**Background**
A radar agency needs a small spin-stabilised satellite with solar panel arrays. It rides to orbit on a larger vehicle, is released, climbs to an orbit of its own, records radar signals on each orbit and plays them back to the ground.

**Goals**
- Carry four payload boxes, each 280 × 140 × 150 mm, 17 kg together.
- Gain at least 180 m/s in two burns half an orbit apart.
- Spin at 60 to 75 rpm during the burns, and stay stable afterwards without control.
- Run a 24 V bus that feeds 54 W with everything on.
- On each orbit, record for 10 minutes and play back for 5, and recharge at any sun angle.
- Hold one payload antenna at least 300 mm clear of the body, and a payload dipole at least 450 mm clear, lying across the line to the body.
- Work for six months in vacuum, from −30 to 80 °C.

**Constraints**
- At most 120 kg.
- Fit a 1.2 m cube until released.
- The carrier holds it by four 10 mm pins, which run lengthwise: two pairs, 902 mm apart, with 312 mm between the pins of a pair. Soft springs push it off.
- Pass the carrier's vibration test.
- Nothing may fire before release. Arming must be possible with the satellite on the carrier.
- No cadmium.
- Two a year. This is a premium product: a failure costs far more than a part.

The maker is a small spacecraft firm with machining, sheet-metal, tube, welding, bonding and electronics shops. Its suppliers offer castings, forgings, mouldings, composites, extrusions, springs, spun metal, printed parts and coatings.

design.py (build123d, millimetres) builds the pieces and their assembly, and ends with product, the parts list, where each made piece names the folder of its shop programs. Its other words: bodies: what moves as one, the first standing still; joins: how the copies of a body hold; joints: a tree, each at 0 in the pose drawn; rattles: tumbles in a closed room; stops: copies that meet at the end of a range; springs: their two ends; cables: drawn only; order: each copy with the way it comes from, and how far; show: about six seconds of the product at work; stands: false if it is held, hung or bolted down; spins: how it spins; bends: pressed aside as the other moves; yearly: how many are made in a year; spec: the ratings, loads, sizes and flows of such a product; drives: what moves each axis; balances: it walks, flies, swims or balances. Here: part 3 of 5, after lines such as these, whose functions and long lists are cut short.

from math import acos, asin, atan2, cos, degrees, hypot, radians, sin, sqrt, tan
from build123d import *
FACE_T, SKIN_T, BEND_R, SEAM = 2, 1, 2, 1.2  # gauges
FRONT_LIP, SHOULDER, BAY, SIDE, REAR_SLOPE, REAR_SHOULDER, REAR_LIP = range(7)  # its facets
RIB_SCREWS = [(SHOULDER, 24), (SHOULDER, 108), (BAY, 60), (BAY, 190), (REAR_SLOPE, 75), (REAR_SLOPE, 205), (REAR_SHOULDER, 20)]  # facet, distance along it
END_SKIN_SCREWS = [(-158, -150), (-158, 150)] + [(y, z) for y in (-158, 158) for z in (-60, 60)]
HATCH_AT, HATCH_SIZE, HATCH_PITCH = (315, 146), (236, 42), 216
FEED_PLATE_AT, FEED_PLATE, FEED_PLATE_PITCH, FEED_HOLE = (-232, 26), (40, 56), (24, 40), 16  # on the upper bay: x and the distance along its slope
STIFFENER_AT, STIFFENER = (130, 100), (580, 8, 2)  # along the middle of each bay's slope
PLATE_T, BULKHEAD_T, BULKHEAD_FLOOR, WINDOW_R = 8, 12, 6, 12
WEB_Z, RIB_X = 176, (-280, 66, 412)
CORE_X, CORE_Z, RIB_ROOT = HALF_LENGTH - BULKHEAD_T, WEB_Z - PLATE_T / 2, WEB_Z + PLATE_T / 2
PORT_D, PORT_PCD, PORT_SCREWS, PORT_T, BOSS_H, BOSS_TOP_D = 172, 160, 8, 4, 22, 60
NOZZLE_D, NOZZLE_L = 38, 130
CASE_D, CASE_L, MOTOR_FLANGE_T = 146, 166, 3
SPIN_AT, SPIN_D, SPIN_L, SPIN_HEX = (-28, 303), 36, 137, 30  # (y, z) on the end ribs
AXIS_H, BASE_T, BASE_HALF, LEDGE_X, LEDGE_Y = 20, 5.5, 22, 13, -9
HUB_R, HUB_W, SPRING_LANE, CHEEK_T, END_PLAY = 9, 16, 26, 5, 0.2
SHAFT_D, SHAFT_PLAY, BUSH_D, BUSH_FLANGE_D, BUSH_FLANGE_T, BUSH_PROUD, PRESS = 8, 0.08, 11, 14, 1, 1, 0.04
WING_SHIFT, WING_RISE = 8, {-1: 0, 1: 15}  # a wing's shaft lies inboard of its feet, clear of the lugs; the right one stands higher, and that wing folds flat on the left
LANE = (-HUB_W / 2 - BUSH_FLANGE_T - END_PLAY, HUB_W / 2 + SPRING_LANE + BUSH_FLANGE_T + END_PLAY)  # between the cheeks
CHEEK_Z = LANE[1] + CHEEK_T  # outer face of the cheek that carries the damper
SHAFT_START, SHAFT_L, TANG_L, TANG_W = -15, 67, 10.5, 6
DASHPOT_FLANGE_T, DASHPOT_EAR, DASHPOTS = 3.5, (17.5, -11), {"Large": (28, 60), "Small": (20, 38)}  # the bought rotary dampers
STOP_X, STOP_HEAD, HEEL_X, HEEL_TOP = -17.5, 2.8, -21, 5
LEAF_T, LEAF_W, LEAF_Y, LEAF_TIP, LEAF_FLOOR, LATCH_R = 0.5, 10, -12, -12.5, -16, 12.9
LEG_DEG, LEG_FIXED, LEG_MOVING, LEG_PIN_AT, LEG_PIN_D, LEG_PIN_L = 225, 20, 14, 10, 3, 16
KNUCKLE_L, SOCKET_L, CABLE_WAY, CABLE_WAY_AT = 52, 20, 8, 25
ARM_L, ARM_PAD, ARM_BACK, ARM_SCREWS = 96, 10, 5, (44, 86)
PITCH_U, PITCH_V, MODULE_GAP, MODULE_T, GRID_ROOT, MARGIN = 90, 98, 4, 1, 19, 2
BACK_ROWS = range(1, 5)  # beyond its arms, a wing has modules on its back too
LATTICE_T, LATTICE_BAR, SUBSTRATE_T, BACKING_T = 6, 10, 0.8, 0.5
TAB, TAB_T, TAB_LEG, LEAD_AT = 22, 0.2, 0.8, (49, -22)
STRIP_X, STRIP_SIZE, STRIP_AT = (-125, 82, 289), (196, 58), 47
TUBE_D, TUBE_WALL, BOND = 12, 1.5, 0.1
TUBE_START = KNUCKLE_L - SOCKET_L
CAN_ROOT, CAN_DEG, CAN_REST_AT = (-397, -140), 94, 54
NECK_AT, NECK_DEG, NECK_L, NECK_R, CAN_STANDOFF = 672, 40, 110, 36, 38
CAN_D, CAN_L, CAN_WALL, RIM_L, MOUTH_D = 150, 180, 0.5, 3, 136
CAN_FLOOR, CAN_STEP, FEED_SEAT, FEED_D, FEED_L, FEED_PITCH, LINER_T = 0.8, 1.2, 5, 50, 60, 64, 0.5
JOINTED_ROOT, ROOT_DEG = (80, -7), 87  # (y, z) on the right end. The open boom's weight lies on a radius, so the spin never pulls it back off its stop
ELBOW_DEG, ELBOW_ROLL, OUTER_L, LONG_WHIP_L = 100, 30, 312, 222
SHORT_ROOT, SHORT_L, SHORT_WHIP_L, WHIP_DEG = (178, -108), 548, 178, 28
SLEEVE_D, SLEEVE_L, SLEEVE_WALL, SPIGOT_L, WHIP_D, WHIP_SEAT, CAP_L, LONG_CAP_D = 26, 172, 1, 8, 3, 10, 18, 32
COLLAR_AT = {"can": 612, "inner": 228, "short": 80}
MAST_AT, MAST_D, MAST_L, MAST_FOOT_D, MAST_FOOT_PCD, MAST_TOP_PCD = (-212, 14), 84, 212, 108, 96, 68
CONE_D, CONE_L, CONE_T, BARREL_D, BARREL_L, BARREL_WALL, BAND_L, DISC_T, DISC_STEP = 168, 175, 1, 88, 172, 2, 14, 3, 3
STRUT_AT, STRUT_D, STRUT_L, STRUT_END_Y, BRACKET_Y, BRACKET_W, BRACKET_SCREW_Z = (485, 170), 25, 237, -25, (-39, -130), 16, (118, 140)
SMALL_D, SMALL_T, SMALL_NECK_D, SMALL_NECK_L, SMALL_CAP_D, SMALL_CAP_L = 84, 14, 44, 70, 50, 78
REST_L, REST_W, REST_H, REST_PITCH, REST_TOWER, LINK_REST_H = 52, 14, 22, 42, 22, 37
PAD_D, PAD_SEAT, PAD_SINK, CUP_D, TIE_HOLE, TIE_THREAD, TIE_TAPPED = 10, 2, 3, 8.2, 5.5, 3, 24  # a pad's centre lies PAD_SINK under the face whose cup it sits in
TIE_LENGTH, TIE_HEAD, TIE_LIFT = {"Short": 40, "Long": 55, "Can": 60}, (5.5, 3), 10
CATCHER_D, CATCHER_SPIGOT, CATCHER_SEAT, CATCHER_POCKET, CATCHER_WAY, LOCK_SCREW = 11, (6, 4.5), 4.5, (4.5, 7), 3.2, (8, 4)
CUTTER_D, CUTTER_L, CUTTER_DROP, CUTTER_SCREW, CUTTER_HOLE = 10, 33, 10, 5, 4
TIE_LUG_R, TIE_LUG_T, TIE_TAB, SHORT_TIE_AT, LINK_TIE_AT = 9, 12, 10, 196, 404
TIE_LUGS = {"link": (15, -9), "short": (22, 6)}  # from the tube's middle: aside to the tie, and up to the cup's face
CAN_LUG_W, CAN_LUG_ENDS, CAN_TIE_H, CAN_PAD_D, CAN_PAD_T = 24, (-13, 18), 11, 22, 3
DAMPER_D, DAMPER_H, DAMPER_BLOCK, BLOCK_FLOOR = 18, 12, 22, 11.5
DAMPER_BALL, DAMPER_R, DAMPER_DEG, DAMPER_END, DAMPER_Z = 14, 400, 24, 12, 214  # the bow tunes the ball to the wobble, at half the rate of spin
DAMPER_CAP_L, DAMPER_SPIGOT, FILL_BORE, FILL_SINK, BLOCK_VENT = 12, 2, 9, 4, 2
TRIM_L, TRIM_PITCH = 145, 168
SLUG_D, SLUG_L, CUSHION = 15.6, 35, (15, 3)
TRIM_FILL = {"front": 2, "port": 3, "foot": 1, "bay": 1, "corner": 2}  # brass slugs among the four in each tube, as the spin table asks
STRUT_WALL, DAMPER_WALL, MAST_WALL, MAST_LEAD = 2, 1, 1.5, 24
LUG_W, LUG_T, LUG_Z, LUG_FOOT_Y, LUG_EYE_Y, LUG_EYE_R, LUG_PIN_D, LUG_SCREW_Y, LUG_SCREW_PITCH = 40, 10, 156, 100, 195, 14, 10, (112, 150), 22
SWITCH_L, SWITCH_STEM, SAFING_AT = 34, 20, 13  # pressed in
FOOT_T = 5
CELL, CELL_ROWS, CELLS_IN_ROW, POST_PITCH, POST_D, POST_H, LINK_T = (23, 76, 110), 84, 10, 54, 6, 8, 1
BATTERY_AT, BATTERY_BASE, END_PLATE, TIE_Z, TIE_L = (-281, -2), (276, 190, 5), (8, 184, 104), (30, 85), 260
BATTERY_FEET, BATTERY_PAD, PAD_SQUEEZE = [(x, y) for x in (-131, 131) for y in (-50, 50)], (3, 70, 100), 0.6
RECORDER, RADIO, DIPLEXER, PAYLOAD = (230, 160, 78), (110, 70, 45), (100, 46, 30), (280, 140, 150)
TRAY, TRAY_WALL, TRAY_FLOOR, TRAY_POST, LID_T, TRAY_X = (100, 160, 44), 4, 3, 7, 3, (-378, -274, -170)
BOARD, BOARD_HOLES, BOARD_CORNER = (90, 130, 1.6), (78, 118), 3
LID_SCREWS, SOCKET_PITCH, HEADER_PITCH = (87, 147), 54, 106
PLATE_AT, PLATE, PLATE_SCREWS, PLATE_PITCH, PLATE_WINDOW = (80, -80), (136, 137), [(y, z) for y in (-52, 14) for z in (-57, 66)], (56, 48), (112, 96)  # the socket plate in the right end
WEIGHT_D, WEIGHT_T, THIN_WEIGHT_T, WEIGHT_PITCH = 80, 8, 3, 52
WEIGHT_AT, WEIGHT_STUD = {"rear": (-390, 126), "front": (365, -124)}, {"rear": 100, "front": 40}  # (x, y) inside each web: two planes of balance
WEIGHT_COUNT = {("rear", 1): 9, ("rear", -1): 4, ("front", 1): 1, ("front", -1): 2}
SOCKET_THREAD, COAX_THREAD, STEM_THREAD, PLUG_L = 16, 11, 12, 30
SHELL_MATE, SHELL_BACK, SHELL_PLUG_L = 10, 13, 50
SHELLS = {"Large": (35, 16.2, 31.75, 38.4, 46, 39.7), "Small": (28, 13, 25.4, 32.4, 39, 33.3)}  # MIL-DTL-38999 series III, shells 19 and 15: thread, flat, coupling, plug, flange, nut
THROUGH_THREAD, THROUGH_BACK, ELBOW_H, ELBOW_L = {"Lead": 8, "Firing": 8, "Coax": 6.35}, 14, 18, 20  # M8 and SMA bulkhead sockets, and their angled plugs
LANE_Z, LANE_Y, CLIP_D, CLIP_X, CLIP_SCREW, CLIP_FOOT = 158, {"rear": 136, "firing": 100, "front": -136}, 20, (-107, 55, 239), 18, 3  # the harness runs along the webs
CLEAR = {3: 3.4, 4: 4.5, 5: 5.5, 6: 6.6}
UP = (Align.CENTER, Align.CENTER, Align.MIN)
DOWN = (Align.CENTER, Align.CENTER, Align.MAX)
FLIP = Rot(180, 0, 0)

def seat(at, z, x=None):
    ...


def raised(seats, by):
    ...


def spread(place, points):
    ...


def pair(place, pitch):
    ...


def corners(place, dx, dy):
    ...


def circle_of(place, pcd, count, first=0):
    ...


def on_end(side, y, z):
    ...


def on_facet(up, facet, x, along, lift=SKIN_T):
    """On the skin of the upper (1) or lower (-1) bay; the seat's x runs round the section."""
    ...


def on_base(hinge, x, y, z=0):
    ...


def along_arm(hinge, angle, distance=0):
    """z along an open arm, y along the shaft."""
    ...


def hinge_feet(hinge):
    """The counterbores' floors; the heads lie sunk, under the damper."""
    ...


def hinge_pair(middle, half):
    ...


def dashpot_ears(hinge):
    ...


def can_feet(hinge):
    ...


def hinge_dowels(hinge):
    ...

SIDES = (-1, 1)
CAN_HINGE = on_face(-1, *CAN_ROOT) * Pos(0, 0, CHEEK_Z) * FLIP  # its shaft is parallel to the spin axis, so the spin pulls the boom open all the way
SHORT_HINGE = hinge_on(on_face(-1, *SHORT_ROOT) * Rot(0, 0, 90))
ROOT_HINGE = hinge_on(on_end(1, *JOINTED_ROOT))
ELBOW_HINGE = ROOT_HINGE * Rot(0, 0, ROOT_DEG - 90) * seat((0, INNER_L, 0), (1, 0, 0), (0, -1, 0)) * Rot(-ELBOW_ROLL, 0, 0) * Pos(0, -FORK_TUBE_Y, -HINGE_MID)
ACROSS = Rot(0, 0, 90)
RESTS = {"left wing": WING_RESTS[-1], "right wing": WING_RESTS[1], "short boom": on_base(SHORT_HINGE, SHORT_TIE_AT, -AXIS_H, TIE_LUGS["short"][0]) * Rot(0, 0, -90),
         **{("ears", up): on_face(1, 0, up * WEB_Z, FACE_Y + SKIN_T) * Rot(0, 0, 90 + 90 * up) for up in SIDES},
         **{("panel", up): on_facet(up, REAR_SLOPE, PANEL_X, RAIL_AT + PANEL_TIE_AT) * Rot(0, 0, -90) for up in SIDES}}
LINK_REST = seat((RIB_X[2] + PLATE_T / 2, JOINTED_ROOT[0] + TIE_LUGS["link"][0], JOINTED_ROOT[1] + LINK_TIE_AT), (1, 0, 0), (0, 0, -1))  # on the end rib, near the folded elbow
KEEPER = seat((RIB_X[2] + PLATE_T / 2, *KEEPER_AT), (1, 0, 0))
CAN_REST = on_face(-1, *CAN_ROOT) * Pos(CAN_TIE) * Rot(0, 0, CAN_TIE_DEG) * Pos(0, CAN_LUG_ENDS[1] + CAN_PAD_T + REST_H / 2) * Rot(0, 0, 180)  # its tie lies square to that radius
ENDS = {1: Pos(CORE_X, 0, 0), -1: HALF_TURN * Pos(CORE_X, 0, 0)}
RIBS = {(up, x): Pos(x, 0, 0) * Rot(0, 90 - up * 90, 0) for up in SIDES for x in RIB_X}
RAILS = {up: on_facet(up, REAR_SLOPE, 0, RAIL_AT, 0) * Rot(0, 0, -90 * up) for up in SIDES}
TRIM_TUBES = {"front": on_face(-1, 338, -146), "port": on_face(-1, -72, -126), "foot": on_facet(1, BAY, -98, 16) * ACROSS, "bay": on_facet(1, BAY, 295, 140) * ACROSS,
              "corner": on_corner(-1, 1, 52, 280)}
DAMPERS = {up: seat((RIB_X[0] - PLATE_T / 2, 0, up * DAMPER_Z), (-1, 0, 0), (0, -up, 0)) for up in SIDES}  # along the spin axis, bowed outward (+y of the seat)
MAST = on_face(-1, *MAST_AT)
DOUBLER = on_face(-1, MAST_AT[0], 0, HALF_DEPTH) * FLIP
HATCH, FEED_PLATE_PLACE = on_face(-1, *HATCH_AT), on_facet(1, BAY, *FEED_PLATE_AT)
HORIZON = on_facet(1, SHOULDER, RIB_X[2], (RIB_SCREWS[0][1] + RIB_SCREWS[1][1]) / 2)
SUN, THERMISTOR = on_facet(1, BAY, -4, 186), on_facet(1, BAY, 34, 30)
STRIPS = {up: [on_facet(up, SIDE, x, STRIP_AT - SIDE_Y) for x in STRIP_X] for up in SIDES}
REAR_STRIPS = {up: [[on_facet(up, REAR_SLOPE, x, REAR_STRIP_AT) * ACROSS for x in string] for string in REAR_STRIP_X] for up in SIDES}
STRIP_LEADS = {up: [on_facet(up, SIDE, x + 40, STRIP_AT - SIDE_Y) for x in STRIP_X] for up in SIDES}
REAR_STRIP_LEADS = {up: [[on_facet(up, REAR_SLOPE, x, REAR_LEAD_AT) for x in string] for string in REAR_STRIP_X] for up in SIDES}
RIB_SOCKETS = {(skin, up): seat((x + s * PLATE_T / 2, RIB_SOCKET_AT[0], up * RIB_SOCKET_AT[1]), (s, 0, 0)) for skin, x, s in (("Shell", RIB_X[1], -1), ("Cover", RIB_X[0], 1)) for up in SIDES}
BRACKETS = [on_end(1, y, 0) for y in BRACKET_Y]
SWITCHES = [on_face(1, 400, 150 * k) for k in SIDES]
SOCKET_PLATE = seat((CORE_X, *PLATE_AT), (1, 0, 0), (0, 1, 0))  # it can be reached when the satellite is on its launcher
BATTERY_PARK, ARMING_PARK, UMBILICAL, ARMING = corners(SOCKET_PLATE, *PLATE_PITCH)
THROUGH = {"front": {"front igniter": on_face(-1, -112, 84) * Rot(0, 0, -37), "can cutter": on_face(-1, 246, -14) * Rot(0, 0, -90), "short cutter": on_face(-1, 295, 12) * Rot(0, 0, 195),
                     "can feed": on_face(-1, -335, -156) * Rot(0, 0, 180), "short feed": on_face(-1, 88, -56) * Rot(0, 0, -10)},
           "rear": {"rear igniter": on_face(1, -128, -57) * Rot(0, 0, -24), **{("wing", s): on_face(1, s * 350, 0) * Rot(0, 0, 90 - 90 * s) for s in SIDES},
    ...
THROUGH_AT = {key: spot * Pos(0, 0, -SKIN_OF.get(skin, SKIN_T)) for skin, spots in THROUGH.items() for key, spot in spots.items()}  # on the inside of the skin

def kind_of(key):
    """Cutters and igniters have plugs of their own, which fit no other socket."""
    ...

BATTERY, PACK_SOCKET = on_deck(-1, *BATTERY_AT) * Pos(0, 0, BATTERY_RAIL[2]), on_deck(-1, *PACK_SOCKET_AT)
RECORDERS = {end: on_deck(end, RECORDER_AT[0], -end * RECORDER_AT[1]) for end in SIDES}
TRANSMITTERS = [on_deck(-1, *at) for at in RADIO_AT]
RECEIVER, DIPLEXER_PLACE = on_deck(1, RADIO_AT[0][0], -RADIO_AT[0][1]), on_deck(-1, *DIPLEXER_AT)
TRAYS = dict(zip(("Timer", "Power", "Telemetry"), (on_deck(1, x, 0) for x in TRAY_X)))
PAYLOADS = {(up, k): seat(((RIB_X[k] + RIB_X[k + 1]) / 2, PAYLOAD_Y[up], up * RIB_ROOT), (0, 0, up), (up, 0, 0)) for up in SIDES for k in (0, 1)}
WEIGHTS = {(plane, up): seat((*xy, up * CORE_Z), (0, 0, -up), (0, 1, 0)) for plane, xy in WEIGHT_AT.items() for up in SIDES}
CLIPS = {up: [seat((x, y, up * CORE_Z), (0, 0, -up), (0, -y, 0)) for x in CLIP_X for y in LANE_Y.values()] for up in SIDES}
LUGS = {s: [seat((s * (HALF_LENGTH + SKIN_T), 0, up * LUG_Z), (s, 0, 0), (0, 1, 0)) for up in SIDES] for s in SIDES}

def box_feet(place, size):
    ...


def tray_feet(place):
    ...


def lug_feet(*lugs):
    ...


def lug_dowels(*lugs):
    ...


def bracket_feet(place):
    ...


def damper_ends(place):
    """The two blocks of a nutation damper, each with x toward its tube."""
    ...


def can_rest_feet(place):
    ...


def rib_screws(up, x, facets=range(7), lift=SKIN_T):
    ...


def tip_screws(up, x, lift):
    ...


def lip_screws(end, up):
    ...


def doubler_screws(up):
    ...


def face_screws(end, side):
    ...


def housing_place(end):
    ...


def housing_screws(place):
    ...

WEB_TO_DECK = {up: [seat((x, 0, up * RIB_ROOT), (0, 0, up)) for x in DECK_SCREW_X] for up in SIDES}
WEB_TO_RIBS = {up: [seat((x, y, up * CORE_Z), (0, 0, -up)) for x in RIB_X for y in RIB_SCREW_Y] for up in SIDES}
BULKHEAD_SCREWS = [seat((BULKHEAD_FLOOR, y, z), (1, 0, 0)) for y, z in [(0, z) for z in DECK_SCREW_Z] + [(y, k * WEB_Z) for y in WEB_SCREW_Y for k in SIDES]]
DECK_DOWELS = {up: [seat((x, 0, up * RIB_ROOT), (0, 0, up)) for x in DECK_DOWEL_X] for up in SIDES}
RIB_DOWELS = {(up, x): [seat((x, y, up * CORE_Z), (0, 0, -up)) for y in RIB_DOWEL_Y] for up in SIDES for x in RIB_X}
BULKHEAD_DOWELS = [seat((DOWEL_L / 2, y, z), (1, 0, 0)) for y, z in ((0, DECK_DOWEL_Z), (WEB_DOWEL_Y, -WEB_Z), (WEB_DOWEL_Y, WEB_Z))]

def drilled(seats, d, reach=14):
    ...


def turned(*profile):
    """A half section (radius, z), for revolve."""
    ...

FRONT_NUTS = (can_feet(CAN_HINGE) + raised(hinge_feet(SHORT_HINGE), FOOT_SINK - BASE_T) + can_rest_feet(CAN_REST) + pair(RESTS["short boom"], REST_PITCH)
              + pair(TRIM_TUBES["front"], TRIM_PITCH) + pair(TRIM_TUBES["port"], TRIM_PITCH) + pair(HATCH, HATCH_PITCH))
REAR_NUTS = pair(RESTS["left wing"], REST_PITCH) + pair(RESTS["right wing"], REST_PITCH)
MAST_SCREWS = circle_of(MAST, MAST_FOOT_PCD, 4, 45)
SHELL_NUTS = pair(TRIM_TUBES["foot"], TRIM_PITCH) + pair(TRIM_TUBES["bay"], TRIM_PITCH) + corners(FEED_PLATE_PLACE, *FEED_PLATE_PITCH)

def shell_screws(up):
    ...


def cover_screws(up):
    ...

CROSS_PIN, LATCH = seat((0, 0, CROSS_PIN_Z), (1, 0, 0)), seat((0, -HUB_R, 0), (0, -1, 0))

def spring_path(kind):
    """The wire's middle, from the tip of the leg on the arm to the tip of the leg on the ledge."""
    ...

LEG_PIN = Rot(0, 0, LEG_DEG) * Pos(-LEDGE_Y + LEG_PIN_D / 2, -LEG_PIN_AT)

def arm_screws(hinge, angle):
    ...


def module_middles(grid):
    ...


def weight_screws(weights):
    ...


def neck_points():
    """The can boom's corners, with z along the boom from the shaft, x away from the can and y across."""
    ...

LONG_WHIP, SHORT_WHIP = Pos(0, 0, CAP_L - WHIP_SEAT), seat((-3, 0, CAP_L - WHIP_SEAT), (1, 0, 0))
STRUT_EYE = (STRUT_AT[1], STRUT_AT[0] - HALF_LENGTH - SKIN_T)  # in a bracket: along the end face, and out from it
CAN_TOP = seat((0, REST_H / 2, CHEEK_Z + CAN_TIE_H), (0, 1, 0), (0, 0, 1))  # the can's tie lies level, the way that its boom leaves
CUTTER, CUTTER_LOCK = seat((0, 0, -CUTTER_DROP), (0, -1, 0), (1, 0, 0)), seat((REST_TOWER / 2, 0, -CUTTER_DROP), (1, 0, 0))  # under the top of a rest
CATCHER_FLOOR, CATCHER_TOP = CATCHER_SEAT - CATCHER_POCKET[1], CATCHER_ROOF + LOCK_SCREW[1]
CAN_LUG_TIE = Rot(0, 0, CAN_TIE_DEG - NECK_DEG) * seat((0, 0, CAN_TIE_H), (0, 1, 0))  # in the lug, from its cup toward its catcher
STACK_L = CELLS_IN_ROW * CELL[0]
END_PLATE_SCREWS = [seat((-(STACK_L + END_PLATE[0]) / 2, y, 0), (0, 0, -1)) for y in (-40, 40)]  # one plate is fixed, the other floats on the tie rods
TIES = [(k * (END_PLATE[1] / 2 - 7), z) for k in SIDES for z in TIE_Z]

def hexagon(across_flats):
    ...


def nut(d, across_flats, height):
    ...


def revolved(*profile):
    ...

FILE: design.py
def make_dashpot_rotor():
    with BuildPart() as part:
        with Locations((0, 0, 1.4)):
            Cylinder(7, 13.5, align=UP)
        with BuildSketch():
            Circle(SHAFT_D / 2 + 0.05)
            Rectangle(TANG_W + 0.1, 2 * SHAFT_D, mode=Mode.INTERSECT)
        extrude(amount=SHAFT_START + SHAFT_L - CHEEK_Z + 1, mode=Mode.SUBTRACT)
    return part.part


def make_solar_module():
    """Eighty-four cells in series under cover glasses. Plus lies at both ends of one diagonal, minus on the other."""
    with BuildPart() as part:
        Box(PITCH_U - MODULE_GAP, PITCH_V - MODULE_GAP, MODULE_T, align=UP)
    return part.part


def make_solar_strip():
    with BuildPart() as part:
        Box(*STRIP_SIZE[::-1], MODULE_T, align=UP)
    return part.part


def make_main_motor():
    """Solid rocket: its flange lies on the face sheet, its nozzle points out along the spin axis."""
    r, throat = CASE_D / 2, NOZZLE_D / 2
    with BuildPart() as part:
        revolve(turned((0, -CASE_L), (r, -CASE_L), (r, 0), (PORT_D / 2, 0), (PORT_D / 2, MOTOR_FLANGE_T), (r - 10, MOTOR_FLANGE_T), (throat + 4, 18), (throat - 4, 20), (throat - 4, 45),
                       (throat, NOZZLE_L), (throat - 2, NOZZLE_L), (6, 45), (0, 45)), Axis.Z)
        fillet(part.edges().filter_by(GeomType.CIRCLE).sort_by(Axis.Z)[0], 40)
        drilled(circle_of(Pos(), PORT_PCD, PORT_SCREWS, 180 / PORT_SCREWS), CLEAR[4], 4)
    return part.part


def make_spin_motor():
    """It is screwed into its rib from outside, by a socket on its hexagon. Its igniter sits in the nozzle."""
    r, stem = SPIN_D / 2, STEM_THREAD / 2
    with BuildPart() as part:
        revolve(turned((0, -10), (stem, -10), (stem, 0), (r, 0), (r, SPIN_L - 62), (r - 3.5, SPIN_L - 60), (r - 3.5, SPIN_L - 31), (7, SPIN_L - 24), (10, SPIN_L), (8.5, SPIN_L),
                       (3, SPIN_L - 24), (0, SPIN_L - 24)), Axis.Z)
        extrude(Pos(0, 0, SPIN_L - 40) * hexagon(SPIN_HEX), 9)
    return part.part


def make_lock_screw():
    with BuildPart() as part:
        Cylinder(LOCK_SCREW[0] / 2, LOCK_SCREW[1], align=DOWN)
        extrude(hexagon(4), -LOCK_SCREW[1], mode=Mode.SUBTRACT)
    return part.part


def make_wire_cutter():
    """The launch tie passes through its cross hole."""
    r = CUTTER_D / 2
    with BuildPart() as part:
        revolve(turned((0, -REST_W / 2), (r, -REST_W / 2), (r, CUTTER_L - 4), (3, CUTTER_L), (0, CUTTER_L)), Axis.Z)
        drilled([seat((0, 0, 0), (0, 1, 0))], CUTTER_HOLE)
    return part.part


def make_battery_pad():
    with BuildPart() as part:
        Box(*BATTERY_PAD, align=(Align.MIN, Align.CENTER, Align.MIN))
    return part.part


def make_cell():
    with BuildPart() as part:
        Box(*CELL, align=UP)
        fillet(part.edges().filter_by(Axis.Z), 3)
        with Locations(*pair(Pos(0, 0, CELL[2]) * ACROSS, POST_PITCH)):
            Cylinder(POST_D / 2 + 2, POST_H / 2, align=UP)
            Cylinder(POST_D / 2, POST_H, align=UP)
    return part.part


def equipment(size, sockets, seam):
    """A sealed case on four feet, with a lid seam and threaded sockets (seat, thread)."""
    with BuildPart() as part:
        with BuildSketch():
            RectangleRounded(*size[:2], seam)
        extrude(amount=size[2])
        with BuildSketch(Plane.XY.offset(size[2] - 8)):
            RectangleRounded(size[0] + 2, size[1] + 2, seam + 1)
            RectangleRounded(size[0] - 2, size[1] - 2, seam - 1, mode=Mode.SUBTRACT)
        extrude(amount=1, mode=Mode.SUBTRACT)
        with BuildSketch():
            with GridLocations(0, size[1] - 30, 1, 2):
                SlotCenterToCenter(size[0] + 26, 14)
        extrude(amount=FOOT_T)
        drilled(box_feet(Pos(), size), CLEAR[5], FOOT_T)
        for place, thread in sockets:
            with Locations(place):
                Cylinder(thread / 2 + 2, 2, align=UP)
                Cylinder(thread / 2, 10, align=UP)
    return part.part


def socket_row(place, harness, *coax):
    """The harness socket, if there is one, and then the coaxial ones."""
    return [(place * Pos(x, 0), SOCKET_THREAD) for x in harness] + [(place * Pos(x, 0), COAX_THREAD) for x in coax]

PAYLOAD_SIDE = seat((0, -PAYLOAD[1] / 2, 30), (0, -1, 0), (1, 0, 0))
BOXES = {"Tape recorder": (RECORDER, socket_row(Pos(0, 0, RECORDER[2]), [-80], -50, -24), 30),  # video in, playback out
         "Transmitter": (RADIO, socket_row(Pos(0, 0, RADIO[2]), [-34], 2, 34), 5),  # video in, radio out
         "Second transmitter": (RADIO, socket_row(Pos(0, 0, RADIO[2]), [-34], 2, 34), 5),
         "Command receiver": (RADIO, socket_row(Pos(0, 0, RADIO[2]), [-30], 30), 5),
         "Diplexer": (DIPLEXER, socket_row(Pos(0, 0, DIPLEXER[2]), [], -34, 34, 0), 4),  # two in, one out
         "Payload receiver": (PAYLOAD, socket_row(PAYLOAD_SIDE, [-60], -30, 30, 60), 6),  # two antennas in, one out
         "Payload processor": (PAYLOAD, socket_row(PAYLOAD_SIDE, [-55], 30, 55), 6)}  # in, video out


def plug(thread, length):
    """A keyed plug with a screwed coupling ring."""
    r = thread / 2
    return revolved((r, 0), (r + 2.5, 0), (r + 2.5, 12), (r, 13), (r, length - 8), (r - 3, length), (0, length), (0, 8), (r, 8))


def panel_socket(shell):
    """Jam-nut receptacle, fitted from behind a 3 mm panel."""
    d, flat, coupling, _, flange, _ = SHELLS[shell]
    r, c = d / 2, coupling / 2
    with BuildPart() as part:
        revolve(turned((0, -SHELL_BACK), (c - 2, -SHELL_BACK), (c - 2, -6), (flange / 2, -6), (flange / 2, -LID_T), (r, -LID_T), (r, 7), (c, 7), (c, 2 * SHELL_MATE), (0, 2 * SHELL_MATE)), Axis.Z)
        with Locations((flat, 0, -LID_T)):
            Box(r, 2 * r, 2 * SHELL_MATE, align=(Align.MIN, Align.CENTER, Align.MIN), mode=Mode.SUBTRACT)
    return part.part


def panel_nut(shell):
    return nut(SHELLS[shell][0], SHELLS[shell][5], 3.2)


def shell_plug(shell, length=SHELL_PLUG_L):
    c, r = (d / 2 for d in SHELLS[shell][2:4])
    return revolved((c, 0), (r, 0), (r, 22), (c - 2, 23), (c - 2, 27), (c - 6, 30), (c - 6, length), (0, length), (0, SHELL_MATE), (c, SHELL_MATE))


def make_screwed_socket():
    """An M12 socket, screwed into a tapped hole of the frame."""
    with BuildPart() as part:
        add(stemmed((STEM_THREAD / 2, 14)))
        extrude(hexagon(17), 4)
    return part.part


def through_socket(kind):
    """Crimped on its lead in the harness, and fitted from inside a skin."""
    r = THROUGH_THREAD[kind] / 2
    return revolved((0, -THROUGH_BACK), (r - 1, -THROUGH_BACK), (r - 1, -3), (r + 2.5, -3), (r + 2.5, 0), (r, 0), (r, 13), (0, 13))


def angled_plug(kind):
    r = THROUGH_THREAD[kind] / 2
    with BuildPart() as part:
        revolve(turned((r, 7), (r + 1.5, 7), (r + 1.5, 14), (r, 14.5), (r, ELBOW_H + r), (0, ELBOW_H + r), (0, 13), (r, 13)), Axis.Z)
        with Locations(seat((0, 0, ELBOW_H), (1, 0, 0))):
            Cylinder(r - 1, ELBOW_L, align=UP)
    return part.part


def make_harness_clip():
    """A cushioned P-clip; its ring lies round a lane of the harness."""
    h, r = CORE_Z - LANE_Z, CLIP_D / 2
    with BuildPart() as part:
        with BuildSketch(Plane.XZ):
            with Locations((0, h)):
                Circle(h)
            Rectangle(CLIP_SCREW + 5, CLIP_FOOT, align=Align.MIN)
            with Locations((0, h)):
                Circle(r, mode=Mode.SUBTRACT)
        extrude(amount=5, both=True)
        drilled([Pos(CLIP_SCREW, 0)], CLEAR[4], CLIP_FOOT)
    return part.part


def make_separation_switch():
    """Drawn with its plunger in, where the safing pin holds it until the launcher does. The end of its stem is a socket."""
    with BuildPart() as part:
        add(stemmed((9, 0), (9, 18), (3, 20), (3, SWITCH_L), stem=SWITCH_STEM))
        drilled([seat((0, 0, SAFING_AT), (1, 0, 0))], 3)
    return part.part


def stemmed(*head, stem=10):
    """A fitting on an M12 x 1 stem, for a hole in a skin and a jam nut behind it."""
    return revolved((0, -stem), (STEM_THREAD / 2, -stem), (STEM_THREAD / 2, 0), *head, (0, head[-1][1]))


def make_horizon_sensor():
    span = RIB_SCREWS[1][1] - RIB_SCREWS[0][1]
    with BuildPart() as part:
        with BuildSketch():
            RectangleRounded(span + 12, 36, 3)
        extrude(amount=3)
        with BuildSketch():
            RectangleRounded(span - 12, 36, 3)
        extrude(amount=16)
        with BuildSketch(Plane.XY.offset(16)):
            RectangleRounded(span - 26, 22, 3)
        extrude(amount=-2, mode=Mode.SUBTRACT)
        drilled(pair(Pos(), span), CLEAR[4])
    return part.part


def make_can_feed():
    with BuildPart() as part:
        revolve(turned((TUBE_D + 1, 0), (FEED_PITCH / 2 + 5, 0), (FEED_PITCH / 2 + 5, 3), (FEED_D / 2, 3), (FEED_D / 2, FEED_L), (11.5, FEED_L), (4, FEED_L + 30), (0, FEED_L + 30),
                       (0, SOCKET_L), (TUBE_D + 1, SOCKET_L)), Axis.Z)
        drilled(circle_of(Pos(), FEED_PITCH, 3), CLEAR[3], 3)
    return part.part


# ---- Assembly: where each copy sits, what it is joined to, and the step that fits it
CAN_LINE, SHORT_LINE, INNER_LINE, OUTER_LINE = along_arm(CAN_HINGE, CAN_DEG) * ACROSS, along_arm(SHORT_HINGE, 90), along_arm(ROOT_HINGE, ROOT_DEG), along_arm(ELBOW_HINGE, ELBOW_DEG)
CAN = CAN_LINE * seat(neck_points()[2] - Vector(CAN_STANDOFF, 0, 0), (-1, 0, 0))
LIFT = CAN_D / 2 - CAN.position.Z  # of the spin axis; the can is lowest
LIFTED, LOCK = Pos(0, 0, LIFT), ", thread lock"
places, bodies, joins, order, joints, stops, springs, bends = {}, {"body": []}, [], [], [], [], [], []


def point(place, *at):
    return [round(v, 3) for v in (LIFTED * place * Pos(*(at or (0, 0, 0)))).position]


def way(place, x=0, y=0, z=1):
    return [round(v, 5) for v in (place * Pos(x, y, z)).position - place.position]


def fit(steps, piece, spots, body="body", come=(0, 0, 1), travel=40, join=None):
    """Copies of a piece at these spots. Each comes along `come` in its own frame; join is (copy, kind)."""
    names, moves, piece = [], {}, piece + LOCK * piece.endswith(("screw", "bolt", "stud", "Jam nut", "Tie nut", "Weight nut"))
    for spot in spots if isinstance(spots, list) else [spots]:
        places.setdefault(piece, []).append(LIFTED * spot)
        names.append(f"{piece}-{len(places[piece])}")
        moves.setdefault(tuple(way(spot, *come)), []).append(names[-1])
    bodies.setdefault(body, []).extend(names)
    steps.extend({"put": copies, "from": list(v), "travel": travel} for v, copies in moves.items())
    joins.extend([name, *join] for name in names if join)
    return names if isinstance(spots, list) else names[0]


def mount(steps, name, group, place, come=(0, 0, 1), travel=60):
    """A group that was built on the bench."""
    steps += [{"group": name, "steps": group}, {"put": ["@" + name], "from": way(place, *come), "travel": travel}]


def fit_stemmed(steps, piece, spots, sheet):
    fit(steps, piece, spots)
    fit(steps, "Jam nut", [s * Pos(0, 0, -sheet) * FLIP for s in spots], travel=15)


def fit_clinch_nuts(steps, spots, sheet, t):
    fit(steps, "Clinch nut", [s * Pos(0, 0, -t) * FLIP for s in spots], travel=10, join=(sheet, "press"))


def fit_through(steps, skin):
    for kind in THROUGH_THREAD:
        keys = [key for key in THROUGH[skin] if kind_of(key) == kind]
        fit(steps, kind + " socket", [THROUGH_AT[key] for key in keys], come=(0, 0, -1), travel=16)
        fit(steps, "Coax socket nut" if kind == "Coax" else "Lead socket nut", [THROUGH[skin][key] for key in keys], travel=16)


def fit_angled_plugs(keys):
    for key in keys:
        fit(order, "Angled " + kind_of(key).lower() + " plug", THROUGH_AT[key], travel=10)


def fit_panel_sockets(steps, piece, shell, spots):
    fit(steps, piece, spots, come=(0, 0, -1), travel=25)
    fit(steps, shell + " socket nut", spots, travel=25)


def fit_skin_leads(steps, spots, sheet):
    fit(steps, "Skin grommet", [s * Pos(0, 0, -SKIN_T) * FLIP for s in spots], travel=10, join=(sheet, "glue"))


def fit_dowels(steps, spots, *hosts, piece="Dowel"):
    joins.extend([copy, host, "press"] for copy in fit(steps, piece, spots, travel=25) for host in hosts)


def fit_box(piece, place, spare=None, slide=0):
    """Gives the ends of its plugs. A box that lies under a harness clip slides the last of its way."""
    size, sockets, _ = BOXES[piece]
    copy = fit(order, piece, place, travel=200)
    if slide:
        order[-1] = {"put": [copy], "path": [[0, 0, slide], [200 * v for v in way(place)]]}
    fit(order, "Box screw", raised(box_feet(place, size), FOOT_T))
    for k, (socket, thread) in enumerate(sockets):
        fit(order, "Coax load" if k == spare else "Harness plug" if thread == SOCKET_THREAD else "Coax plug", place * socket * Pos(0, 0, 2), travel=12)
    return [(place * socket * Pos(0, 0, 2 + PLUG_L)).position for socket, _ in sockets]


def fit_damper(name, place):
    group, ends, centre = [], damper_ends(place), place * Pos(0, -DAMPER_R, DAMPER_H)
    caps = [end * seat((BLOCK_FLOOR + DAMPER_CAP_L, 0, DAMPER_H), (-1, 0, 0)) for end in ends]
    pipe = fit(group, "Damper tube", place)
    first = fit(group, "Damper cap", caps[0], join=(pipe, "weld"))
    fit(group, "Damper ball", place * Pos(0, 0, DAMPER_H), come=(1, 0, 0))
    group[-1]["turn"] = {"at": point(centre), "axis": way(centre), "angle": -DAMPER_DEG / 2 - 4}
    second = fit(group, "Damper cap", caps[1], join=(pipe, "weld"))
    fit(group, "Fill screw", raised(caps, DAMPER_CAP_L - FILL_SINK))
    for end, cap in zip(ends, (first, second)):
        fit(group, "Damper block", end, come=(-1, 0, 0), join=(cap, "glue"))
    mount(order, name, group, place)
    fit(order, "Fitting screw", raised(ends, BASE_T))


def fit_trim_tube(key):
    """Its second block isn't bonded, and pulls off when the two screws are out."""
    place, group = TRIM_TUBES[key], []
    first, second = pair(place, TRIM_PITCH)
    axis, block = place * seat((0, 0, DAMPER_H), (1, 0, 0)), fit(group, "Damper block", first)
    fit(group, "Trim cushion", axis * Pos(0, 0, -TRIM_L / 2) * FLIP, come=(0, 0, -1), join=(block, "glue"))
    fit(group, "Trim tube", axis * Pos(0, 0, -TRIM_L / 2), join=(block, "glue"))
    for k in range(4):
        fit(group, "Trim slug" if k < TRIM_FILL[key] else "Trim blank", axis * Pos(0, 0, (k - 2) * SLUG_L), travel=TRIM_L)
    cap = []
    fit(cap, "Trim cushion", axis * Pos(0, 0, TRIM_L / 2), come=(0, 0, -1), join=(fit(cap, "Damper block", second * Rot(0, 0, 180)), "glue"))
    mount(group, key + " trim cap", cap, axis, travel=20)
    mount(order, key + " trim tube", group, place)
    fit(order, "Fitting screw", raised([first, second], BASE_T))


def fit_tie(steps, size, place, body, host):
    fit(steps, "Tie catcher", place, body, join=(host, "glue"))
    fit(steps, "Tie spring", place * Pos(0, 0, CATCHER_FLOOR), body)
    fit(steps, size + " launch tie", place * Pos(0, 0, CATCHER_SEAT + TIE_LIFT), body, travel=TIE_LENGTH[size] + 15)
    fit(steps, "Lock screw", place * Pos(0, 0, CATCHER_TOP), body, travel=10)


def fit_cutter(top, pad, tower, turn=0):
    fit(order, "Wire cutter", top * Rot(0, 0, turn) * CUTTER, travel=22)
    fit(order, "Set screw", top * CUTTER_LOCK, travel=7)
    return fit(order, pad, top * Pos(0, 0, -PAD_SEAT), travel=6, join=(tower, "glue"))


def fit_rest(key, pad, screw="Fitting screw"):
    place = RESTS[key]
    cushion = fit_cutter(place * Pos(0, 0, REST_H), pad, fit(order, "Rest", place))
    fit(order, screw, raised(pair(place, REST_PITCH), BASE_T))
    return cushion


def build_hinge(name, hinge, fixed, moves, arm_piece, spring, latch=False, base_piece="Clevis"):
    """The steps that build one hinge, and the names of its copies."""
    steps, aside, coil, top = [], [], [], (0, 1, 0)
    got = {"base": fit(steps, base_piece, hinge, fixed)}
    fit(steps, "Bush", [hinge * Pos(0, 0, LANE[0]) * FLIP, hinge * Pos(0, 0, LANE[1])], fixed, (0, 0, -1), 12, (got["base"], "press"))
    got["bolt"] = fit(steps, "Stop bolt", on_base(hinge, STOP_X, LEDGE_Y), fixed)
    got["arm"] = fit(aside, arm_piece, hinge, moves)
    fit(aside, "Spring pin", hinge * LEG_PIN * Pos(0, 0, (HUB_W - LEG_PIN_L) / 2 + 1), moves, join=(got["arm"], "press"))
    if latch:
        leaf = fit(steps, "Latch leaf", on_base(hinge, 0, LEAF_Y - LEAF_T), fixed)
        fit(steps, "Leaf screw", on_base(hinge, -STOP_X, LEAF_Y), fixed)
        got["latch"] = [leaf, fit(aside, "Latch pin", hinge * LATCH, moves, join=(got["arm"], "press"))]
        bends.append(got["latch"])  # only on opening; for folding a pin frees the leaf first
        fit_grommet(aside, LEAD_IN[name], moves, got["arm"])
    mount(steps, name + " arm", aside, hinge, top)
    arbor = fit(coil, "Spring arbor", hinge * Pos(0, 0, HUB_W / 2), moves)
    copy = fit(coil, spring.capitalize() + " stroke spring", hinge, fixed)
    mount(steps, name + " spring", coil, hinge, top)
    wire = spring_path(spring)
    springs.append({"copy": copy, "from": [fixed, point(hinge, *(wire[2] @ 1))], "to": [moves, point(hinge, *(wire[0] @ 0))]})
    shaft = fit(steps, "Hinge shaft", hinge, moves, travel=SHAFT_L + 5, join=(arbor, "press"))
    joins.append([fit(steps, "Cross pin", hinge * CROSS_PIN * Pos(0, 0, -HUB_R), moves, join=(got["arm"], "press")), shaft, "press"])
    return steps, got


def add_joint(name, hinge, fixed, stroke, got, stowed):
    """From the rest to the stop bolt. A boom is latched there; a panel is held by its springs and the spin."""
    stroke = round(stroke, 2)
    joints.append({"name": name, "type": "hinge", "on": fixed, "moves": name, "at": point(hinge), "axis": way(hinge), "range": [-stroke, 0], **({"holds_by": got["latch"]} if "latch" in got else {})})
    stops.extend([{"joint": name, "at": 0, "between": [got["arm"], got["bolt"]]}, {"joint": name, "at": -stroke, "between": stowed}])


def fit_dashpot(steps, size, hinge, fixed, moves):
    place, put = hinge * Pos(0, 0, CHEEK_Z), []
    halves = [fit(put, size + " damper case", place, fixed, travel=TANG_L + 2), fit(put, size + " damper rotor", place, moves)]
    steps.append({**put[0], "put": halves})
    fit(steps, "Small screw", raised(dashpot_ears(hinge), DASHPOT_FLANGE_T), fixed, travel=15)


def bolt_on(name, steps, hinge, size, moves, doweled_to=(), feet=Pos()):
    """Dowels keep the two hinges of a panel in line."""
    if doweled_to:
        fit_dowels(order, hinge_dowels(hinge * feet), *doweled_to)
    mount(order, name, steps, hinge, (0, 1, 0))
    fit(order, "Fitting screw", hinge_feet(hinge * feet))
    fit_dashpot(order, size, hinge, "body", moves)


def panel_place(middle, angle):
    return middle * Rot(0, 0, angle) * on_base(Pos(), 0, ARM_PAD)


def lay_modules(steps, name, grid, cells, face, skin):
    """They lie as a chessboard, so that the tabs put them all in parallel."""
    modules, turn = {}, Rot(0, 0, 90 * (grid[2] != PITCH_U))
    for hand, piece in enumerate(("Left-hand module", "Right-hand module")):
        squares = [cell for cell in cells if sum(cell) % 2 == hand]
        modules.update(zip(squares, fit(steps, piece, [face * Pos(*cells[cell]) * turn for cell in squares], name, join=(skin, "glue"))))
    tabs = {"Cross tab": [], "Edge tab": []}
    for i, j in sorted({(i + a, j + b) for i, j in cells for a in (0, 1) for b in (0, 1)}):
        near = [(a, b) for a in (-1, 0) for b in (-1, 0) if (i + a, j + b) in cells]
        inward = sum((Vector(a + 0.5, b + 0.5) for a, b in near), Vector()) * (len(near) == 2)
        spot = face * Pos(GRID_ROOT + i * grid[2], j * grid[3], MODULE_T) * Pos(inward * TAB / 4) * Rot(0, 0, 90 * abs(inward.Y))
        if len(near) > 1:
            tabs["Edge tab" if len(near) == 2 else "Cross tab"].append((spot, [modules[i + a, j + b] for a, b in near]))
    for piece, laid in tabs.items():
        for copy, (_, under) in zip(fit(steps, piece, [spot for spot, _ in laid], name), laid):
            joins.extend([copy, module, "solder"] for module in under)


def fit_panel(name, kind, grid, middle, angle, host, pad, ties, weights=(), spacers=(), side=None):
    """ties: their size, and where they stand. side: of a wing."""
    spring, back = ("long", BACKING_T) if side else ("short", 0)
    base, feet = (name.capitalize() + " clevis", Pos(-WING_SHIFT, -WING_RISE[side])) if side else ("Clevis", Pos())
    hinges, group, place, cells = hinge_pair(middle, grid[4]), [], panel_place(middle, angle), module_middles(grid)
    for k, hinge in enumerate(hinges, 1):
        steps, got = build_hinge(f"{name} hinge {k}", hinge, "body", name, kind + " arm", spring, base_piece=base)
        bolt_on(f"{name} hinge {k}", steps, hinge, "Large" if side or weights else "Small", name, (got["base"], host), feet)
    frame = fit(group, kind + " lattice", place, name)
    skin = fit(group, kind + " substrate", place * Pos(0, 0, LATTICE_T), name, join=(frame, "glue"))
    if back:
        backing = fit(group, "Wing backing", place, name, (0, 0, -1), join=(frame, "glue"))
        fit_grommet(group, place * Pos(*LEAD_AT, -back) * FLIP, name, backing)
        free = {cell: (x, y) for cell, (x, y) in cells.items() if cell[0] in BACK_ROWS and all(hypot(x - u, y + v) > WEIGHT_D for u, v in weights)}
        lay_modules(group, name, grid, free, place * Pos(0, 0, -back) * FLIP, backing)
    fit(group, "Ear pad", [place * Pos(*tie, LATTICE_T) for tie, _ in spacers], name, join=(frame, "glue"))
    fit(group, "Balance weight", [place * Pos(*at, -back) * FLIP for at in weights], name)
    if side:
        fit(group, "Thin weight", [place * Pos(*at, -back - WEIGHT_T) * FLIP for at in weights], name)
    screw, stack = ("Hinge screw", WEIGHT_T + THIN_WEIGHT_T) if side else ("Weight screw", WEIGHT_T)
    fit(group, screw, [place * s * Pos(0, 0, -back - stack) * FLIP for s in weight_screws(weights)], name)
    lay_modules(group, name, grid, cells, place * Pos(0, 0, LATTICE_T + SUBSTRATE_T), skin)
    for tie, _ in ties[1]:
        fit_tie(group, ties[0], place * Pos(*tie, LATTICE_T), name, frame)
    mount(order, name, group, place)
    fit(order, "Panel screw", [s for hinge in hinges for s in arm_screws(hinge, angle)], name, travel=25)
    add_joint(name, middle, "body", angle, got, [frame, pad])


def lead_in(hinge, angle, side):
    """Where the feed enters a knuckle, on one of its sides."""
    return hinge * Rot(0, 0, angle) * seat((CABLE_WAY_AT, 0, side * HUB_W / 2), (0, 0, side))


def fit_grommet(steps, spot, body, host):
    fit(steps, "Grommet", spot, body, travel=10, join=(host, "glue"))


def fit_lug(steps, piece, kind, along_tube, body, pipe, come, travel):
    place, (reach, face) = along_tube * ACROSS * FLIP, TIE_LUGS[kind]
    lug = fit(steps, piece, place, body, come, travel, (pipe, "glue"))
    fit_tie(steps, "Short", place * seat((reach, face + TIE_TAB, 0), (0, 1, 0)), body, lug)
    return lug


def fit_whip(steps, body, line, pipe, size, length, whip_place):
    """The sleeve antenna on a boom's end: insulator, sleeve, cap and whip."""
    cap_at = line * Pos(0, 0, length - CAP_L)
    insulator = fit(steps, "Sleeve insulator", cap_at * Pos(0, 0, -SLEEVE_L), body, travel=SLEEVE_L + 20, join=(pipe, "glue"))
    sleeve = fit(steps, "Antenna sleeve", cap_at * Pos(0, 0, -SLEEVE_L), body, travel=SLEEVE_L + 20, join=(insulator, "glue"))
    joins.append([fit(steps, "Sleeve ferrule", cap_at * Pos(0, 0, -2 * SPIGOT_L), body, join=(sleeve, "glue")), pipe, "glue"])
    cap = fit(steps, size + " whip cap", cap_at, body, join=(sleeve, "glue"))
    joins.append([cap, pipe, "glue"])
    fit(steps, size + " whip", cap_at * whip_place, body, join=(cap, "glue"))
    return sleeve


LEAD_IN = {"can boom": lead_in(CAN_HINGE, CAN_DEG, 1), "short boom": lead_in(SHORT_HINGE, 90, -1), "inner link": lead_in(ROOT_HINGE, ROOT_DEG, -1), "outer link": lead_in(ELBOW_HINGE, ELBOW_DEG, -1)}

# The frame. The safing plug goes in with the socket plate, before any rocket or cutter, and the battery's plug stays parked
deck, webs, bulkheads = fit(order, "Deck", Pos()), {}, {}
for end in SIDES:
    fit(order, "Motor housing", housing_place(end))
    fit(order, "Box screw", raised(housing_screws(housing_place(end)), FOOT_T))
for up in SIDES:
    bay = []
    webs[up] = fit(bay, "Long web", Pos(0, 0, up * WEB_Z))
    for x in RIB_X:
        fit_dowels(bay, RIB_DOWELS[up, x], webs[up], fit(bay, "Bay rib", RIBS[up, x]))
    fit(bay, "Frame screw", WEB_TO_RIBS[up])
    for skin in ("Shell", "Cover"):
        fit(bay, skin + " socket", RIB_SOCKETS[skin, up], travel=15)
    fit(bay, "Harness clip", CLIPS[up], travel=10)
    fit(bay, "Skin screw", [clip * Pos(CLIP_SCREW, 0, CLIP_FOOT) for clip in CLIPS[up]])
    mount(order, "upper bay" if up > 0 else "lower bay", bay, Pos(), (0, 0, up))
    fit_dowels(order, DECK_DOWELS[up], webs[up], deck)
    fit(order, "Frame screw", WEB_TO_DECK[up])
for side, end in ENDS.items():
    wall, plate = [], []
    bulkheads[side] = fit(wall, "Bulkhead", end, come=(1, 0, 0))
    if side > 0:
        fit(plate, "Socket plate", SOCKET_PLATE)
        fit_panel_sockets(plate, "Umbilical socket", "Small", [BATTERY_PARK, UMBILICAL])
        fit_panel_sockets(plate, "Arming socket", "Large", [ARMING_PARK, ARMING])
        mount(wall, "socket plate", plate, SOCKET_PLATE, (0, 0, -1))
        fit(wall, "Skin screw", [s * Pos(0, 0, -LID_T) * FLIP for s in spread(SOCKET_PLATE, PLATE_SCREWS)])
        for piece, socket in (("Safing plug", ARMING), ("Socket cap", UMBILICAL), ("Arming plug", ARMING_PARK), ("Battery plug", BATTERY_PARK)):
            fit(wall, piece, socket * Pos(0, 0, SHELL_MATE), travel=14)
    mount(order, "right wall" if side > 0 else "left wall", wall, end, (1, 0, 0))
    for dowel, host in zip(BULKHEAD_DOWELS, (deck, webs[-side], webs[side])):
        fit_dowels(order, [end * dowel], bulkheads[side], host)
    fit(order, "Frame screw", [end * s for s in BULKHEAD_SCREWS])

# The battery: twenty sleeved cells in series. Tie rods draw a floating end plate onto two rubber pads, and the bedding under the cells sets after that
fit(order, "Battery rail", spread(BATTERY, sorted({(0, y) for _, y in BATTERY_FEET})), travel=200, join=(deck, "glue"))
fit(order, "Frame screw", raised(spread(BATTERY, BATTERY_FEET[2:]), BATTERY_BASE[2]))
fit(order, "Pack socket", PACK_SOCKET, travel=15)
pack, bed = [], BATTERY * Pos(0, 0, BATTERY_BASE[2])
base = fit(pack, "Battery base", BATTERY)
CELL_X = [(k + 0.5) * CELL[0] - STACK_L / 2 for k in range(CELLS_IN_ROW)]
cells = {(k, row): fit(pack, "Cell", bed * Pos(x, row * CELL_ROWS / 2) * Rot(0, 0, 180 * k), travel=130, join=(base, "glue")) for row in SIDES for k, x in enumerate(CELL_X)}
PLATE_X = {-1: -(STACK_L + END_PLATE[0]) / 2, 1: (STACK_L + END_PLATE[0]) / 2 + BATTERY_PAD[0] - PAD_SQUEEZE}
fit(pack, "Battery end plate", bed * Pos(PLATE_X[-1], 0), travel=120)
fit(pack, "Countersunk screw", [BATTERY * s for s in END_PLATE_SCREWS])
for row in SIDES:
    fit(pack, "Battery pad", bed * Pos(STACK_L / 2, row * CELL_ROWS / 2, 2), come=(1, 0, 0), join=(cells[CELLS_IN_ROW - 1, row], "glue"))
fit(pack, "Battery end plate", bed * Pos(PLATE_X[1], 0), come=(1, 0, 0))
fit(pack, "Tie rod", [bed * seat((TIE_L / 2 + sum(PLATE_X.values()) / 2, y, z), (1, 0, 0)) for y, z in TIES], travel=TIE_L + 10)
fit(pack, "Tie nut", [bed * seat((PLATE_X[k] + k * END_PLATE[0] / 2, y, z), (k, 0, 0)) for k in SIDES for y, z in TIES], travel=15)
posts = bed * Pos(0, 0, CELL[2] + POST_H / 2)
links = [(posts * Pos(CELL_X[k] + CELL[0] / 2, row * (CELL_ROWS + (-1) ** k * POST_PITCH) / 2), [(k, row), (k + 1, row)]) for row in SIDES for k in range(CELLS_IN_ROW - 1)]
for copy, (_, ends) in zip(fit(pack, "Cell link", [spot for spot, _ in links]), links):
    joins.extend([copy, cells[end], "solder"] for end in ends)
fuse = fit(pack, "Battery fuse", posts * Pos(CELL_X[-1], 0) * ACROSS)  # between the two rows
joins.extend([fuse, cells[CELLS_IN_ROW - 1, row], "solder"] for row in SIDES)
PACK_SENSOR = bed * Pos(CELL_X[2], CELL_ROWS / 2, CELL[2])
fit(pack, "Battery thermistor", PACK_SENSOR, join=(cells[2, 1], "glue"))

# Electronics, recorders, radios and payloads
TRAY_SOCKETS = {name: pair(place * Pos(0, 0, TRAY[2] + LID_T) * ACROSS, SOCKET_PITCH) for name, place in TRAYS.items()}
for name, place in TRAYS.items():
    box, lid, board = [], [], place * Pos(0, 0, TRAY_FLOOR + TRAY_POST)
    fit(box, "Tray", place)
    fit(box, name + " board", board)
    fit(box, "Small screw", raised(corners(board, *BOARD_HOLES), BOARD[2]))
    fit(lid, "Tray lid", place * Pos(0, 0, TRAY[2]))
    for shell, spot in zip(SHELLS, TRAY_SOCKETS[name]):
        fit_panel_sockets(lid, f"{shell} {name.lower()} socket", shell, [spot])
    mount(box, name.lower() + " lid", lid, place)
    fit(box, "Small screw", corners(place * Pos(0, 0, TRAY[2] + LID_T), *LID_SCREWS))
    mount(order, name.lower() + " box", box, place, travel=200)
    fit(order, "Box screw", raised(tray_feet(place), FOOT_T))
    for shell, spot in zip(SHELLS, raised(TRAY_SOCKETS[name], SHELL_MATE)):
        fit(order, f"{shell} {name.lower()} plug", spot, travel=14)
RECORDER_ENDS = {end: fit_box("Tape recorder", place, slide=-12 * end) for end, place in RECORDERS.items()}
TRANSMITTER_ENDS = [fit_box(piece, place) for piece, place in zip(("Transmitter", "Second transmitter"), TRANSMITTERS)]
RECEIVER_ENDS, DIPLEXER_ENDS = fit_box("Command receiver", RECEIVER), fit_box("Diplexer", DIPLEXER_PLACE)
PAYLOAD_ENDS = {(up, k): fit_box(("Payload receiver", "Payload processor")[k], place, 2 if (up, k) == (1, 0) else None) for (up, k), place in PAYLOADS.items()}
for (plane, up), place in WEIGHTS.items():  # as many discs as the spin table asks
    count, studs = WEIGHT_COUNT[plane, up], pair(place, WEIGHT_PITCH)
    fit(order, plane.capitalize() + " stud", raised(studs, WEIGHT_STUD[plane] - PLATE_T + 1), travel=PLATE_T + 2)
    for k in range(count):
        fit(order, "Balance weight", place * Pos(0, 0, k * WEIGHT_T), travel=WEIGHT_STUD[plane] - k * WEIGHT_T)
    fit(order, "Weight nut", raised(studs, count * WEIGHT_T), travel=WEIGHT_STUD[plane] - count * WEIGHT_T)
for up, place in DAMPERS.items():
    fit_damper("upper damper" if up > 0 else "lower damper", place)
rails = {}
for up, place in RAILS.items():
    rails[up] = fit(order, "Hinge rail", place)
    fit(order, "Countersunk screw", spread(place, [(x, 0) for x in RIB_X]))
link_rest = fit(order, "Link rest", LINK_REST)
fit(order, "Fitting screw", raised(pair(LINK_REST, REST_PITCH), BASE_T))

# The stepped antenna: a helix under a barrel, on a cone and a mast
front, head = [], []
sheet = fit(front, "Front face", Pos())
fit_clinch_nuts(front, FRONT_NUTS, sheet, FACE_T)
fit_through(front, "front")
plate_at = MAST * Pos(0, 0, MAST_L)
band_at = plate_at * Pos(0, 0, DISC_T + CONE_L)
fit(front, "Mast doubler", DOUBLER, join=(sheet, "glue"))
fit_grommet(front, MAST * seat((0, MAST_D / 2, MAST_LEAD), (0, 1, 0)), "body", fit(front, "Mast", MAST))
fit(front, "Doubler screw", raised(MAST_SCREWS, PLATE_T))
plate = fit(front, "Cone plate", plate_at)
fit(front, "Fitting screw", circle_of(plate_at * Pos(0, 0, DISC_T), MAST_TOP_PCD, 4, 45))
fit(head, "Antenna cone", band_at * Pos(0, 0, -CONE_T) * FLIP, join=(plate, "glue"))
band = fit(head, "Barrel band", band_at)
fit_stemmed(head, "Helix antenna", [band_at * Pos(0, 0, DISC_T)], DISC_T + CONE_T)
barrel = fit(head, "Barrel", band_at * Pos(0, 0, DISC_T), travel=BARREL_L, join=(band, "glue"))
fit(head, "Barrel cap", band_at * Pos(0, 0, BARREL_L) * FLIP, come=(0, 0, -1), join=(barrel, "glue"))
mount(front, "antenna head", head, MAST)

# The skins. Whatever is wired on one has a plug, on a lead so long that it is mated with the skin held off, and parted with the skin laid aside
mount(order, "front", front, Pos(), (0, -1, 0))
rear = []
fit_clinch_nuts(rear, REAR_NUTS, fit(rear, "Rear face", Pos()), FACE_T)
fit_through(rear, "rear")
fit_stemmed(rear, "Separation switch", SWITCHES, FACE_T)
fit(rear, "Switch plug", [s * Pos(0, 0, 8 - SWITCH_STEM) * FLIP for s in SWITCHES], travel=12)
fit(rear, "Safing pin", [s * seat((-9, 0, SAFING_AT), (-1, 0, 0)) for s in SWITCHES], travel=20)
mount(order, "rear", rear, Pos(), (0, 1, 0))
fit(order, "Skin screw", [s for end in SIDES for side in SIDES for s in face_screws(end, side)])

for up, name in ((1, "Upper"), (-1, "Lower")):
    shell, cover, screws = [], [], shell_screws(up)
    skin = fit(shell, name + " shell", Pos())
    if up > 0:
        fit_clinch_nuts(shell, SHELL_NUTS, skin, SKIN_T)
        fit(shell, "Feed plate", FEED_PLATE_PLACE)
        fit(shell, "Skin screw", corners(FEED_PLATE_PLACE * Pos(0, 0, SKIN_T), *FEED_PLATE_PITCH))
        fit_through(shell, "shell")
        for piece, spot in (("Sun sensor", SUN), ("Temperature sensor", THERMISTOR)):
            fit_stemmed(shell, piece, [spot], SKIN_T)
        screws = screws[:-4] + screws[-2:]  # the horizon sensor takes the other two
    fit(shell, "Bay stiffener", on_facet(up, BAY, *STIFFENER_AT) * ACROSS, join=(skin, "glue"))
    fit_skin_leads(shell, STRIP_LEADS[up], skin)
    fit(shell, "Solar strip", STRIPS[up], join=(skin, "glue"))
    for piece in ("Shell", "Cover"):
        fit(order, piece + " plug", RIB_SOCKETS[piece, up] * Pos(0, 0, 6), travel=12)
    mount(order, name.lower() + " shell", shell, Pos(), (0, -1, up))
    fit(order, "Skin screw", raised(lip_screws(-1, up), SKIN_T) + screws)
    fit(order, "Doubler screw", raised(doubler_screws(up), SKIN_T))
    skin = fit(cover, name + " cover", Pos())
    fit_clinch_nuts(cover, pair(RESTS["panel", up], REST_PITCH), skin, SKIN_T)
    fit_through(cover, ("cover", up))
    fit_skin_leads(cover, sum(REAR_STRIP_LEADS[up], []), skin)
    fit(cover, "Solar strip", sum(REAR_STRIPS[up], []), join=(skin, "glue"))
    mount(order, name.lower() + " cover", cover, Pos(), (0, 1, 0))
    fit(order, "Skin screw", raised(lip_screws(1, up), SKIN_T) + cover_screws(up))
for side, name in ((-1, "Left"), (1, "Right")):
    group = []
    skin = fit(group, name + " end skin", Pos())
    if side < 0:
        fit_clinch_nuts(group, pair(TRIM_TUBES["corner"], TRIM_PITCH), skin, SKIN_T)
    fit_through(group, ("end", side))
    mount(order, name.lower() + " end", group, Pos(), (side, 0, 0), 200)
    fit(order, "Skin screw", [on_end(side, y, z) for y, z in END_SKIN_SCREWS if side > 0 or y > 0] + [s for up in SIDES for s in tip_screws(up, RIB_X[side + 1], 2 * SKIN_T)])
    for lug in LUGS[side]:
        fit_dowels(order, raised(lug_dowels(lug), LUG_T), fit(order, "Separation lug", lug), bulkheads[side], piece="Lug dowel")
    fit(order, "Lug screw", raised(lug_feet(*LUGS[side]), LUG_T))
fit(order, "Hatch", HATCH)
fit(order, "Skin screw", raised(pair(HATCH, HATCH_PITCH), SKIN_T))
fit(order, "Horizon sensor", HORIZON)
fit(order, "Fitting screw", raised(rib_screws(1, RIB_X[2], [SHOULDER]), 3))
for key in TRIM_TUBES:
    fit_trim_tube(key)
fit_angled_plugs(key for key in THROUGH_AT if "igniter" not in str(key))

# The small antenna on its strut
STRUT = seat((STRUT_AT[0], STRUT_END_Y, STRUT_AT[1]), (0, -1, 0))
for place in BRACKETS:
    fit(order, "Strut bracket", place)
    fit(order, "Hinge screw", raised(bracket_feet(place), BASE_T))
small = []
strut = fit(small, "Strut", STRUT)
fit(small, "Strut head", STRUT * Pos(0, 0, STRUT_L), join=(strut, "glue"))
fit(small, "Strut bung", STRUT * FLIP, travel=15, join=(strut, "glue"))
stub = fit(small, "Stub antenna", STRUT * Pos(0, 0, STRUT_L + SMALL_T))
fit(small, "Small radome", STRUT * Pos(0, 0, STRUT_L + SMALL_T + SMALL_NECK_L), travel=SMALL_CAP_L, join=(stub, "glue"))
mount(order, "small antenna", small, STRUT, travel=200)
fit(order, "Set screw", [b * Pos(STRUT_EYE[0], 0, STRUT_EYE[1] + STRUT_D / 2 + 6) for b in BRACKETS])

# The can boom swings in the plane of the front face, and folds along its lower edge
tower = fit(order, "Can rest", CAN_REST)
fit(order, "Fitting screw", raised(can_rest_feet(CAN_REST), BASE_T))
cushion = fit_cutter(CAN_REST * CAN_TOP, "Can pad", tower, 180)
steps, got = build_hinge("can boom", CAN_HINGE, "body", "can boom", "Can knuckle", "short", latch=True, base_piece="Can clevis")
fit_dashpot(steps, "Large", CAN_HINGE, "body", "can boom")
mount(order, "can hinge", steps, CAN_HINGE, (0, 0, -1))
fit(order, "Foot screw", raised(can_feet(CAN_HINGE), CHEEK_T))
boom, can = [], []
pipe = fit(boom, "Can boom", CAN_LINE, "can boom", join=(got["arm"], "glue"))
fit(boom, "Boom collar", CAN_LINE * Pos(0, 0, COLLAR_AT["can"]) * ACROSS, "can boom", (0, 0, -1), COLLAR_AT["can"], (pipe, "glue"))
CAN_LUG = CAN_LINE * seat(neck_points()[1], (-1, 0, 0), neck_points()[1] - neck_points()[2]) * Pos(-CAN_REST_AT, 0)
lug = fit(boom, "Can lug", CAN_LUG, "can boom", travel=14, join=(pipe, "glue"))
fit_tie(boom, "Can", CAN_LUG * CAN_LUG_TIE * Pos(0, 0, -CAN_LUG_ENDS[0]), "can boom", lug)
base = fit(can, "Can base", CAN, "can boom", join=(pipe, "glue"))
feed_at = CAN * Pos(0, 0, FEED_SEAT)
feed = fit(can, "Can feed", feed_at, "can boom")
fit(can, "Small screw", circle_of(feed_at * Pos(0, 0, 3), FEED_PITCH, 3), "can boom")
fit(can, "Can liner", feed_at * Pos(0, 0, FEED_L + LINER_T), "can boom", join=(feed, "glue"))
shell = fit(can, "Can shell", CAN * Pos(0, 0, CAN_FLOOR), "can boom", travel=CAN_L, join=(base, "glue"))
fit(can, "Can rim", CAN * Pos(0, 0, CAN_L - RIM_L), "can boom", join=(shell, "glue"))
mount(boom, "can", can, CAN)
mount(order, "can boom", boom, CAN_LINE)
add_joint("can boom", CAN_HINGE, "body", CAN_DEG, got, [lug, cushion])

# The short boom folds up the front face
cushion = fit_rest("short boom", "Boom pad")
steps, got = build_hinge("short boom", SHORT_HINGE, "body", "short boom", "Boom knuckle", "short", latch=True)
bolt_on("short hinge", steps, SHORT_HINGE, "Small", "short boom")
boom = []
pipe = fit(boom, "Short boom", SHORT_LINE * Pos(0, 0, TUBE_START), "short boom", join=(got["arm"], "glue"))
fit(boom, "Boom collar", SHORT_LINE * Pos(0, 0, COLLAR_AT["short"]) * ACROSS, "short boom", (0, 0, -1), COLLAR_AT["short"], (pipe, "glue"))
lug = fit_lug(boom, "Short boom lug", "short", SHORT_LINE * Pos(0, 0, SHORT_TIE_AT), "short boom", pipe, (0, 0, -1), SHORT_L)
fit_whip(boom, "short boom", SHORT_LINE * Rot(0, 0, -WHIP_DEG), pipe, "Short", SHORT_L, SHORT_WHIP)
mount(order, "short boom", boom, SHORT_LINE)
add_joint("short boom", SHORT_HINGE, "body", 90, got, [lug, cushion])

# The jointed boom folds up the right end, with its outer link folded back beside the inner one. The inner link is tied near the elbow, and shuts the outer one in behind the keeper
fit(order, "Link keeper", KEEPER)
